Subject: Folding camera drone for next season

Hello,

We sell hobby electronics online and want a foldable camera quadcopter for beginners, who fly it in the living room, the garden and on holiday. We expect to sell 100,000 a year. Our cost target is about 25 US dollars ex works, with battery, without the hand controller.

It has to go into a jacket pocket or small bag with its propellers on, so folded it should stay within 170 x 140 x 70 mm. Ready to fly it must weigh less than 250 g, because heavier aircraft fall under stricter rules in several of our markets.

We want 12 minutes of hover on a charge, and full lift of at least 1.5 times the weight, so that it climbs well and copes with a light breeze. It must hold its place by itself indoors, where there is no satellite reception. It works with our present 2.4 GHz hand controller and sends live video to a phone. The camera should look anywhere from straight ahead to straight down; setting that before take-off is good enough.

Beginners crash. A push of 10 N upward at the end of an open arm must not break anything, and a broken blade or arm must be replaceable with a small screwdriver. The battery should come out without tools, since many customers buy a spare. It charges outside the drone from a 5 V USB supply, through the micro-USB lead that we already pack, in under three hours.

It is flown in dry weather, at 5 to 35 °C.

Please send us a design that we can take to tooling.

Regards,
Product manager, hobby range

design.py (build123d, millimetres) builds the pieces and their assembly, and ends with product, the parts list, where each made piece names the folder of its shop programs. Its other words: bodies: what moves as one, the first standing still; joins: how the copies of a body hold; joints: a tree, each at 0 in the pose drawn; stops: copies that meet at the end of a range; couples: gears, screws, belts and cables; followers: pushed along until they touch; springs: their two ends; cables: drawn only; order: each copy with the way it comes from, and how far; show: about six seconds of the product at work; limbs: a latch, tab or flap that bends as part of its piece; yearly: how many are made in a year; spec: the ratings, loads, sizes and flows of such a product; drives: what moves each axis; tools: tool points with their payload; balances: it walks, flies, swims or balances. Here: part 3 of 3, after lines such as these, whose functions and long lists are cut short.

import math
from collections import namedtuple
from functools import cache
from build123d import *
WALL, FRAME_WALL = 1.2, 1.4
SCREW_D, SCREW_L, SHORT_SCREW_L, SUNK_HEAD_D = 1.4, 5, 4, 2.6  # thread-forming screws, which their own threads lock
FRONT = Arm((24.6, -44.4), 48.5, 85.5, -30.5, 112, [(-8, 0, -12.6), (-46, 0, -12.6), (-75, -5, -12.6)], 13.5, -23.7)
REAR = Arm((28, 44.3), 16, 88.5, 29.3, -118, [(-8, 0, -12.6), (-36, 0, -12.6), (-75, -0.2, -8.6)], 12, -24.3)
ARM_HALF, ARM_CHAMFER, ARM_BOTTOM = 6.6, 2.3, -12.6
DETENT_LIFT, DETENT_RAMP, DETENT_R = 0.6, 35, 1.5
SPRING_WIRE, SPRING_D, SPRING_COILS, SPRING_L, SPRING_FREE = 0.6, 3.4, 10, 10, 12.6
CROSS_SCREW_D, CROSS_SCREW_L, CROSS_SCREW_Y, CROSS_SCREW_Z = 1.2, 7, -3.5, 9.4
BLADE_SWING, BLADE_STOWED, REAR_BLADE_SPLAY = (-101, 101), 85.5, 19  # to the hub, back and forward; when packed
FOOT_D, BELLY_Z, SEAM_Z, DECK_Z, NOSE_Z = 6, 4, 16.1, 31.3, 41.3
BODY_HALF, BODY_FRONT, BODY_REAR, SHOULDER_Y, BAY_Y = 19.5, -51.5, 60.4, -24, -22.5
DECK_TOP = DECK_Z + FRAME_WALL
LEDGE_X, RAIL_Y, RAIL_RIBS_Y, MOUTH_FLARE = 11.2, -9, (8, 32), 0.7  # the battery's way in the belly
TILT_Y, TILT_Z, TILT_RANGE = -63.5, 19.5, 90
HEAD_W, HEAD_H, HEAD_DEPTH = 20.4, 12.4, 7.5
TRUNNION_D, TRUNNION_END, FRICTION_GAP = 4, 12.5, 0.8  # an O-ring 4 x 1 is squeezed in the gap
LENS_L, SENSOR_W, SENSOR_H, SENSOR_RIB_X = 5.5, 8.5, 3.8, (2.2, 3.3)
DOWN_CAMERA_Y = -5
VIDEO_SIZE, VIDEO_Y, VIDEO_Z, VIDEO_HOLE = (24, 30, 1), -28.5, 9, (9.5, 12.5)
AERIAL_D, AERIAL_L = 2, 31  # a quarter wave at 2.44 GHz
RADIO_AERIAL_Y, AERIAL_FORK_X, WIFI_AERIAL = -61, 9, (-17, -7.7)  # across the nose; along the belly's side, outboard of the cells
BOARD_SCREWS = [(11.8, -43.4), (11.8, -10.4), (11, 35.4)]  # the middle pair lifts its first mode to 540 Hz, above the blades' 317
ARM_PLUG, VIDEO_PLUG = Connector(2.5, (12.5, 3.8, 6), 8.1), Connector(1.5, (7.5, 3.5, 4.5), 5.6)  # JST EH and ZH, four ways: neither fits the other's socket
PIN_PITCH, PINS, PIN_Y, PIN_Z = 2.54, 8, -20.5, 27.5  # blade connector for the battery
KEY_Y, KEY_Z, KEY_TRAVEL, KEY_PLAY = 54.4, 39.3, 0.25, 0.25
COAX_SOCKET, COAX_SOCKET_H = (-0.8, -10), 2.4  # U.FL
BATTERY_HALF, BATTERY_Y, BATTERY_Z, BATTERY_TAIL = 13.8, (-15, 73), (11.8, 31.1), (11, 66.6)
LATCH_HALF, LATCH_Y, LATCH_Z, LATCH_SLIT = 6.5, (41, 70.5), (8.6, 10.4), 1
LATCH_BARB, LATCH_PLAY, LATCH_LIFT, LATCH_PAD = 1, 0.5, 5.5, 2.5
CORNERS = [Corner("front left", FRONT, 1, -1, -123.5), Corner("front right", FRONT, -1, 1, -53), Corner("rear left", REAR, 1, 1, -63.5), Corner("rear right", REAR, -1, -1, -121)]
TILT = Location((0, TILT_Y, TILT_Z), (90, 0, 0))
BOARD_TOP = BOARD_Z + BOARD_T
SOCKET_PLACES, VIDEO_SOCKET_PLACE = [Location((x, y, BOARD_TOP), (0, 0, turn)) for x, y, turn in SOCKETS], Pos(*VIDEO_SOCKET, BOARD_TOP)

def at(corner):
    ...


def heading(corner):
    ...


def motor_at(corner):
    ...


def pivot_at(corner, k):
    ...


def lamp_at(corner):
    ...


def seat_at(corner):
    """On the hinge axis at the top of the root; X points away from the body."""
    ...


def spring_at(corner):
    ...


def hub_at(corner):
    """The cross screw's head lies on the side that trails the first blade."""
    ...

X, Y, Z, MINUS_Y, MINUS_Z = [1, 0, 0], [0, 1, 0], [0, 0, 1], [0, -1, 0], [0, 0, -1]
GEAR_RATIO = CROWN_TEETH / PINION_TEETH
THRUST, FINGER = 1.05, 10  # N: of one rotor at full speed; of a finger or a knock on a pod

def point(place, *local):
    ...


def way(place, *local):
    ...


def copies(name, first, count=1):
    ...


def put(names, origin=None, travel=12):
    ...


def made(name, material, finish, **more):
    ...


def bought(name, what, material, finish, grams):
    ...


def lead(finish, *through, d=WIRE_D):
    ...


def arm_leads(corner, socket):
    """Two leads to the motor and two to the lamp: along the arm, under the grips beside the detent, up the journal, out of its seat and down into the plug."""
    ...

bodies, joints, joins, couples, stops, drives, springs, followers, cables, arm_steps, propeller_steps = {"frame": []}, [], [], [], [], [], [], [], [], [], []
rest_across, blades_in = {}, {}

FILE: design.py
for n, c in enumerate(CORNERS, 1):
    kind, nth = ("Front", n) if c.arm is FRONT else ("Rear", n - 2)
    shell, cover, arm_screw_names = f"{kind} arm-{nth}", f"{kind} arm cover-{nth}", copies("Pod screw", 2 * n - 1, 2) + copies("Arm screw", 2 * n - 1, 2)
    stub, detent_name = "Frame-1" if c.arm is FRONT else "Belly-1", f"{c.name} detent"
    lower_bush, upper_bush = copies("Bush", 2 * n - 1, 2)
    blade_names = copies("Blade A" if c.spin < 0 else "Blade B", 1 if c.arm is FRONT else 3, 2)
    pivot_screws = copies("Pivot screw", 2 * n - 1, 2)
    arm_name, rotor, motor, fold = f"{c.name} arm", f"{c.name} rotor", f"{c.name} motor", f"{c.name} fold"
    swing, in_line, blade_range = c.side * c.arm.swing, math.remainder(heading(c) - c.pose, 180), sorted(c.spin * angle for angle in BLADE_SWING)
    bodies[arm_name] = [shell, cover, *arm_screw_names, lower_bush, upper_bush, f"Motor-{n}", f"Lamp lens-{n}", f"Lamp-{n}", f"Detent spring-{n}"]
    bodies[detent_name] = [f"Detent-{n}"]
    bodies[motor] = [f"Motor shaft-{n}", f"Pinion-{n}"]
    bodies[rotor] = [f"Rotor shaft-{n}", f"Crown gear-{n}", f"Hub-{n}", f"Hub cap-{n}", f"Cross screw-{n}", *pivot_screws]
    joints += [
        {"name": fold, "type": "hinge", "on": "frame", "moves": arm_name, "at": point(seat_at(c)), "axis": Z, "range": sorted([0, swing]), "after": {rotor: in_line}, "holds_by": [f"Detent-{n}", stub]},
        {"name": detent_name, "type": "slide", "on": arm_name, "moves": detent_name, "at": point(spring_at(c)), "axis": way(at(c), 1, 0, 0), "range": [0, DETENT_LIFT]},
        {"name": rotor, "type": "hinge", "on": arm_name, "moves": rotor, "at": point(at(c)), "axis": Z},
        {"name": motor, "type": "hinge", "on": arm_name, "moves": motor, "at": point(motor_at(c)), "axis": way(at(c), 1, 0, 0)}]
    rest_across[rotor] = in_line + 90 - (c.side * REAR_BLADE_SPLAY if c.arm is REAR else 0)
    for k, name in enumerate(blade_names):
        pivot = f"{c.name} blade {k + 1}"
        bodies[pivot] = [name]
        joints.append({"name": pivot, "type": "hinge", "on": rotor, "moves": pivot, "at": point(pivot_at(c, k), 0, 0, CROSS_SCREW_Z), "axis": Z, "range": blade_range, "holds_by": "load"})
        stops += [{"joint": pivot, "at": angle, "between": [name, f"Hub-{n}"]} for angle in blade_range]
        blades_in[pivot] = math.copysign(BLADE_STOWED, math.remainder(heading(c) + 180 - (c.pose + 180 * k + rest_across[rotor]), 360))
    stops += [{"joint": fold, "at": angle, "between": [cover, stub]} for angle in (0, swing)]
    couples.append({"follows": motor, "drive": rotor, "ratio": GEAR_RATIO, "between": [f"Pinion-{n}", f"Crown gear-{n}"]})
    drives.append({"joint": rotor, "by": [f"Motor-{n}", f"Motor shaft-{n}"], "rated": 0.007, "peak": 0.011, "speed": 57000})  # 9500 rpm; the motor gives 2.5 mN m at 2.3 A
    springs.append({"copy": f"Detent spring-{n}", "from": [detent_name, point(spring_at(c))], "to": [arm_name, point(spring_at(c), 0, 0, SPRING_L)]})
    followers.append({"joint": detent_name, "between": [f"Detent-{n}", stub], "toward": -1})
    joins += [[f"Pinion-{n}", f"Motor shaft-{n}", "press"], [f"Crown gear-{n}", f"Rotor shaft-{n}", "press"], [upper_bush, shell, "press"], [lower_bush, cover, "press"],
              [f"Lamp lens-{n}", cover, "glue"], [f"Lamp-{n}", f"Lamp lens-{n}", "glue"], [f"Motor-{n}", shell, "glue"]]
    cables += arm_leads(c, SOCKET_PLACES[n - 1])
    arm_steps.append({"group": arm_name, "steps": [
        put(shell), put(upper_bush, MINUS_Z, 20),
        {"group": f"{c.name} gear", "steps": [put(f"Rotor shaft-{n}"), put(f"Crown gear-{n}", MINUS_Z, 16)]}, put(f"@{c.name} gear", MINUS_Z, 26),
        {"group": motor, "steps": [put([f"Motor-{n}", f"Motor shaft-{n}"]), put(f"Pinion-{n}", way(at(c), 1, 0, 0), 8)]}, put(f"@{motor}", MINUS_Z, 14),
        {"group": f"{c.name} cover", "steps": [put(cover), put(lower_bush, Z), put(f"Lamp lens-{n}", way(lamp_at(c), 0, 0, 1)), put(f"Lamp-{n}", Z), put(f"Detent-{n}", Z), put(f"Detent spring-{n}", Z)]}, put(f"@{c.name} cover", MINUS_Z),
        put(arm_screw_names, MINUS_Z)]})
    propeller_steps += [
        {"group": f"{c.name} propeller", "steps": [put(f"Hub cap-{n}"), put(blade_names, MINUS_Z), put(f"Hub-{n}", MINUS_Z), put(pivot_screws, MINUS_Z)]},
        put(f"@{c.name} propeller", Z), put(f"Cross screw-{n}", way(hub_at(c), 0, -1, 0), 10)]

bodies["camera"] = ["Camera front-1", "Camera rear-1", "Front camera-1", *copies("Camera screw", 1, 2), *copies("Friction ring", 1, 2)]
bodies["battery"] = ["Battery case-1", "Battery lid-1", "Bumper-1", *copies("Cell", 1, 2), "Protection board-1", "Battery socket-1", "Charging socket-1"]
bodies["button"], bodies["plunger"] = ["Power button-1"], ["Power switch plunger-1"]
joints += [
    {"name": "camera tilt", "type": "hinge", "on": "frame", "moves": "camera", "at": point(TILT), "axis": X, "range": [0, TILT_RANGE], "holds_by": ["Friction ring-1", "Camera cradle-1"]},
    {"name": "battery", "type": "slide", "on": "frame", "moves": "battery", "at": [0, BODY_REAR, PIN_Z], "axis": Y, "range": [0, 80], "comes_out": True, "after": {"latch": LATCH_LIFT}},  # the latch holds it behind the belly's sill
    {"name": "power button", "type": "slide", "on": "frame", "moves": "button", "at": [0, BODY_REAR, KEY_Z], "axis": MINUS_Y, "range": [0, KEY_PLAY + KEY_TRAVEL], "holds_by": "hand"},  # the switch's dome returns it
    {"name": "power switch", "type": "slide", "on": "frame", "moves": "plunger", "at": [0, KEY_Y, KEY_Z], "axis": MINUS_Y, "range": [0, KEY_TRAVEL], "holds_by": ["Power switch plunger-1", "Power switch-1"]}]
followers.append({"joint": "power switch", "between": ["Power switch plunger-1", "Power button-1"], "toward": -1})
stops += [{"joint": "camera tilt", "at": 0, "between": ["Camera rear-1", "Camera cradle-1"]}, {"joint": "camera tilt", "at": TILT_RANGE, "between": ["Camera front-1", "Camera cradle-1"]},
          {"joint": "battery", "at": 0, "between": ["Battery case-1", "Frame-1"]},
          {"joint": "power button", "at": 0, "between": ["Power button-1", "Frame-1"]}, {"joint": "power switch", "at": KEY_TRAVEL, "between": ["Power switch plunger-1", "Power switch-1"]},
          {"joint": "latch", "at": LATCH_LIFT, "between": ["latch", "Battery lid-1"]}]
socket_names, plug_names = [*copies("Socket", 1, 4), "Video socket-1"], [*copies("Plug", 1, 4), "Video plug-1"]
joins += [*([f"Eye lens-{k}", "Bezel-1", "glue"] for k in (1, 2)), *([f"Foot-{k}", "Belly-1", "glue"] for k in (1, 2, 3, 4)),
          *([socket, "Flight board-1", "solder"] for socket in socket_names),
          *([plug, socket, "press"] for plug, socket in zip(plug_names, socket_names)),  # held by the connector's own friction lock
          ["Battery pins-1", "Flight board-1", "solder"], ["Power switch-1", "Flight board-1", "solder"], *([name, "Protection board-1", "solder"] for name in ("Battery socket-1", "Charging socket-1", *copies("Cell", 1, 2))),
          ["Front camera-1", "Camera front-1", "glue"], ["Down camera-1", "Belly-1", "glue"], ["Aerial-1", "Frame-1", "glue"], ["Aerial-2", "Belly-1", "glue"],
          ["Cell-1", "Battery case-1", "glue"], ["Cell-2", "Cell-1", "glue"],  # double-sided tape
          ["Battery lid-1", "Battery case-1", "glue"], ["Bumper-1", "Battery case-1", "glue"]]

# Rails. Pack: two cells in series, 7.4 V, 5 A in hover and 10 A at most, through the protection board's 15 A fuse and switches to three blades a pole.
# The two middle ways bring out its thermistor and the tap between the cells, so that the drone lands on the weaker cell.
# It is charged outside the drone from 5 V USB, at 0.6 A, by its own step-up charger, which balances the cells.
# 7.4 V: four motors, 2.3 A each at full speed, each on a low-side transistor at 64 kHz with a diode and a shunt, by two leads and the arm's 3 A plug.
# A blocked motor would draw 9 A: the processor reads each shunt every millisecond, holds the motor to 3 A, and stops all four if that lasts 0.2 s.
# Switched 7.4 V, latched by the power key: four lamps, 20 mA each, on one transistor, by the arm's other two leads; the video module, 0.25 A, by its own smaller 1 A plug (supply and serial line); it feeds both cameras by their flat cables.
# 3.3 V, 0.1 A, from the regulator: processor, inertial sensor, barometer and radio. Pulling the battery is the hard stop.
video_top = VIDEO_Z + VIDEO_SIZE[2]
for k, colour in enumerate(("red", "black", "yellow", "white")):
    x = (k - 1.5) * VIDEO_PLUG.pitch
    cables.append(lead(f"{colour} plastic", ("frame", [8 + (k - 1.5) * 1.25, VIDEO_Y - 10.7, video_top + 2.5], Z), ("frame", [x, -48, DECK_Z - 2], Z), ("frame", [x, -48.3, BOARD_TOP + VIDEO_PLUG.mated], Z), ("frame", point(VIDEO_SOCKET_PLACE, x, 0, VIDEO_PLUG.mated), MINUS_Z)))
for x in (-1.5, 0, 1.5):  # the cameras' flat cables as three cores each: supply, data and return
    cables += [
        lead("black plastic", ("camera", point(TILT, x, -1.6, -2.7), Y), ("camera", point(TILT, x, -1.6, -HEAD_DEPTH), Y), ("frame", [x, BODY_FRONT + 0.5, SEAM_Z + 0.8], Y),
             ("frame", [x, VIDEO_Y + 5, SEAM_Z + 2.5], Y), ("frame", [x, VIDEO_Y + 5, SEAM_Z - 2], MINUS_Y),  # a loop: it is plugged in with the belly lying beside the frame, and pays out as the head tilts
             ("frame", [x, VIDEO_Y - 17, SEAM_Z - 2], MINUS_Y), ("frame", [x, VIDEO_Y - 17, video_top + 0.7], Y),
             ("frame", [x, VIDEO_Y - 14, video_top + 0.7], Y), d=0.2),
        lead("black plastic", ("frame", [x, DOWN_CAMERA_Y - SENSOR_W / 2, BELLY_Z + WALL + 3.6], MINUS_Y), ("frame", [x, VIDEO_Y + 14, video_top + 0.7], MINUS_Y), d=0.2)]

cables += [  # the aerials' coaxial leads
    lead("grey plastic", ("frame", [WIFI_AERIAL[0], WIFI_AERIAL[1] + 1, BELLY_Z + WALL + AERIAL_D], Z), ("frame", [-16, RAIL_Y, BATTERY_Z[0] + 1.2], MINUS_Y),
         ("frame", [-14.8, BATTERY_Y[0] - 1.5, BATTERY_Z[0] + 1.2], [1, -1, 0]), ("frame", [-9, VIDEO_Y + 10, video_top + 0.5], X)),
    lead("grey plastic", ("frame", [1 - AERIAL_L / 2, RADIO_AERIAL_Y, DECK_TOP + AERIAL_D], Z), ("frame", [-10, -51, 47], Y), ("frame", [-3, -36, 47], Y), ("frame", [*COAX_SOCKET, BOARD_TOP + COAX_SOCKET_H], MINUS_Z))]

folds = lambda arm, how: {f"{c.name} fold": how * c.side * arm.swing for c in CORNERS if c.arm is arm}
spun = lambda turns: {f"{c.name} rotor": c.spin * 360 * turns + rest_across[f"{c.name} rotor"] for c in CORNERS}
SILVER, BLACK = "silver paint", "black plastic"
MOTOR = "coreless motor 10 x 20, shaft 1, 7.4 V 2.3 A, 49000 rpm under load"  # two of each hand
SWITCH = "tactile switch 4.6 x 4, side push, surface mount, 1.6 N"
LEAD_PLUG = "JST EH connector, 4 ways, 2.5 mm pitch, 3 A"
VIDEO_LEAD_PLUG = "JST ZH connector, 4 ways, 1.5 mm pitch, 1 A"
PACK_PLUG = "battery blade connector, 8 ways, 2.54 mm pitch, 5 A a blade"

product = {
    "name": "Folding camera quadcopter",
    "yearly": 100000,
    "pieces": {
        **made("Frame", "ABS", SILVER), **made("Top shell", "ABS", SILVER), **made("Belly", "ABS", SILVER),
        **made("Bezel", "ABS", BLACK), **made("Eye lens", "PC", "#101014 plastic"), **made("Power button", "ABS", "grey plastic"),
        **made("Front arm", "PC/ABS", SILVER), **made("Rear arm", "PC/ABS", SILVER), **made("Front arm cover", "PC/ABS", SILVER), **made("Rear arm cover", "PC/ABS", SILVER),  # softens above 120 C
        **made("Detent", "acetal (POM)", "white plastic"), **made("Detent spring", "spring steel", "steel"), **made("Lamp lens", "PC", "clear"),
        **made("Pinion", "PA6", "white plastic"), **made("Crown gear", "acetal (POM)", BLACK), **made("Rotor shaft", "stainless steel 304", "stainless steel"),
        **made("Hub", "ABS", BLACK), **made("Hub cap", "ABS", BLACK), **made("Blade A", "PA6", "#4c4c4e plastic"), **made("Blade B", "PA6", "#4c4c4e plastic"),
        **made("Camera cradle", "ABS", SILVER), **made("Camera front", "ABS", SILVER), **made("Camera rear", "ABS", SILVER),
        **made("Battery case", "ABS", BLACK), **made("Battery lid", "ABS", BLACK),
        **made("Flight board", "FR4", "green"), **made("Protection board", "FR4", "green"),
        **{f"{use} screw": {"bought": f"TAPPING {SCREW_D}x{SCREW_L}"} for use in ("Shell", "Belly", "Arm", "Cradle", "Camera")},
        **{f"{use} screw": {"bought": f"TAPPING {SCREW_D}x{SHORT_SCREW_L}"} for use in ("Pivot", "Board", "Video")},
        "Pod screw": {"bought": f"countersunk tapping screw {SCREW_D} x {SCREW_L}", "material": "steel", "finish": "zinc steel", "grams": 0.06,
                      "threads": [{"male": True, "d": SCREW_D, "pitch": -0.63, "from": [0, 0, -0.6], "to": [0, 0, -SCREW_L]}]},
        "Cross screw": {"bought": f"TAPPING {CROSS_SCREW_D}x{CROSS_SCREW_L}"},
        "Friction ring": {"bought": f"ORING {TRUNNION_D}x1"},
        "Foot": {"bought": f"FOOT {FOOT_D}x{BELLY_Z}"},
        **bought("Motor", MOTOR, "steel, nickel plated", "nickel", 7.8), **bought("Motor shaft", MOTOR, "stainless steel", "steel", 0.19),
        **bought("Bush", "sintered bronze bush 2 x 4 x 2, oil filled", "sintered bronze", "bronze", 0.13),
        **bought("Lamp", "LED lamp strip 9 x 4 with resistor, 7.4 V 20 mA", "FR4", "white plastic", 0.15),
        **bought("Front camera", "camera module 1.3 MP, M7 lens 120 deg, 3.3 V, with flat cable", "plastic and glass", BLACK, 1.8),
        **bought("Down camera", "optical flow camera module, 3.3 V, with flat cable", "plastic and glass", BLACK, 0.8),
        **bought("Video module", "2.4 GHz WiFi video module for two cameras, 7.4 V 1.8 W", "FR4", "blue plastic", 5),
        **bought("Aerial", "2.4 GHz quarter-wave wire aerial, 31 long, with coaxial lead", "copper in sleeve", BLACK, 0.4),
        **bought("Socket", f"{LEAD_PLUG}, board socket B4B-EH-A", "PA6", "white plastic", 0.35), **bought("Plug", f"{LEAD_PLUG}, crimp plug EHR-4", "PA6", "white plastic", 0.35),
        **bought("Video socket", f"{VIDEO_LEAD_PLUG}, board socket B4B-ZR", "PA6", "white plastic", 0.13), **bought("Video plug", f"{VIDEO_LEAD_PLUG}, crimp plug ZHR-4", "PA6", "white plastic", 0.12),
        **bought("Battery pins", f"{PACK_PLUG}, right-angle header", "plated brass blades in PBT", BLACK, 1.6),
        **bought("Battery socket", f"{PACK_PLUG}, socket", "bronze contacts in PBT", BLACK, 0.8),
        **bought("Charging socket", "micro-USB B receptacle, surface mount, 5 V 1.8 A", "stainless steel and LCP", "nickel", 0.25),
        **bought("Bumper", "rubber pad 22 x 19 x 8, corners rounded 2, adhesive back", "rubber", BLACK, 4),
        **bought("Power switch", SWITCH, "PA6", BLACK, 0.2), **bought("Power switch plunger", SWITCH, "acetal", BLACK, 0.02),
        **bought("Cell", "lithium polymer pouch cell 802568, 3.7 V, 1100 mAh, 15 C", "foil pouch, lithium polymer", "silver foil", 25)},
    "bodies": bodies,
    "joins": joins,
    "joints": joints,
    "stops": stops,
    "couples": couples,
    "followers": followers,
    "springs": springs,
    "drives": drives,
    "balances": True,  # it flies
    "limbs": [{"name": "latch", "of": "Battery case-1", "box": [[-LATCH_HALF - 0.5, LATCH_Y[0] + 0.1, LATCH_Z[0] - LATCH_PAD - 0.5], [LATCH_HALF + 0.5, LATCH_Y[1] + 0.5, LATCH_Z[1] + 0.3]],
               "at": [0, LATCH_Y[0], sum(LATCH_Z) / 2], "axis": X, "range": [0, LATCH_LIFT]}],
    "tools": [{"on": "Front camera-1", "at": point(TILT, 0, 0, HEAD_DEPTH), "payload_kg": 0}],
    "cables": cables,
    "order": [
        put("Frame-1"),
        {"group": "head", "steps": [put("Camera front-1"), put("Front camera-1", Y), put("Camera rear-1", Y), put(copies("Camera screw", 1, 2), Y), put("Friction ring-1", X, 5), put("Friction ring-2", [-1, 0, 0], 5)]},
        {"group": "camera", "steps": [put("Camera cradle-1"), put("@head", Z, 22)]}, put("@camera", MINUS_Z, 25), put(copies("Cradle screw", 1, 2), MINUS_Z, 25),
        *arm_steps[2:],
        {"group": "belly", "steps": [put("Belly-1"), put("Down camera-1", Z, 16), put("Video module-1", Z), put(copies("Video screw", 1, 2), Z), put("Aerial-2", Z, 16), put(copies("Foot", 1, 4), MINUS_Z, 5),
                                     put("@rear left arm", Z), put("@rear right arm", Z)]},  # their detents hold them on the stubs
        put("@belly", MINUS_Z, 16), put(copies("Belly screw", 1, 6), MINUS_Z, 20),
        *arm_steps[:2], put("@front left arm", Z, 16), put("@front right arm", Z, 16),
        {"put": ["Power button-1"], "path": [[0, -5, 0], [0, 0, 16]]},
        {"group": "board", "steps": [put("Flight board-1"), put(socket_names, Z), put(["Power switch-1", "Power switch plunger-1"], Z), put("Battery pins-1", MINUS_Z)]},
        put("@board", Z, 25), put(copies("Board screw", 1, 2 * len(BOARD_SCREWS)), Z, 20), put(plug_names, Z), put("Aerial-1", Z, 15),
        {"group": "bezel", "steps": [put("Bezel-1"), put(copies("Eye lens", 1, 2), MINUS_Y, 6)]}, put("@bezel", Z),
        put("Top shell-1", Z, 20), put(copies("Shell screw", 1, 6), MINUS_Z, 50),
        *propeller_steps,
        {"group": "battery", "steps": [
            put("Battery case-1"),
            {"group": "protection", "steps": [put("Protection board-1"), put(["Battery socket-1", "Charging socket-1"], MINUS_Y)]},
            {"group": "cells", "steps": [put("Cell-1"), put("Cell-2", Z), put("@protection", MINUS_Y, 6)]},  # the tabs are soldered here, outside the case
            put("@cells", Z, 22), put("Battery lid-1", Z, 22), put("Bumper-1", Y)]},
        put("@battery", Y, 85)],
    "show": [
        {"move": {"power button": KEY_PLAY + KEY_TRAVEL}, "seconds": 0.2},
        {"move": {"power button": 0, **spun(4), "camera tilt": TILT_RANGE}, "seconds": 2, "steady": True},
        {"move": {**spun(7), "camera tilt": 0}, "seconds": 1.5, "steady": True},
        {"move": blades_in, "seconds": 0.6},
        {"move": folds(REAR, 1), "seconds": 0.8}, {"move": folds(FRONT, 1), "seconds": 0.8},
        {"move": folds(FRONT, 0), "seconds": 0.6}, {"move": folds(REAR, 0), "seconds": 0.6},
        {"move": dict.fromkeys(blades_in, 0), "seconds": 0.4}],
    "spec": {"grams": 237, "size": [None, None, 60], "volts": 7.4, "watts": 37, "run_hours": 0.2,
             "loads": [*({"on": f"Hub cap-{n}", "newtons": THRUST, "way": Z} for n in (1, 3)), *({"joint": f"{c.name} fold", "newtons": FINGER} for c in CORNERS[::2]),
                       *({"on": f"{kind} arm cover-1", "newtons": FINGER, "way": Z, "at": point(at(c), 0, 0, ARM_BOTTOM)} for kind, c in zip(("Front", "Rear"), CORNERS[::2]))]},
}
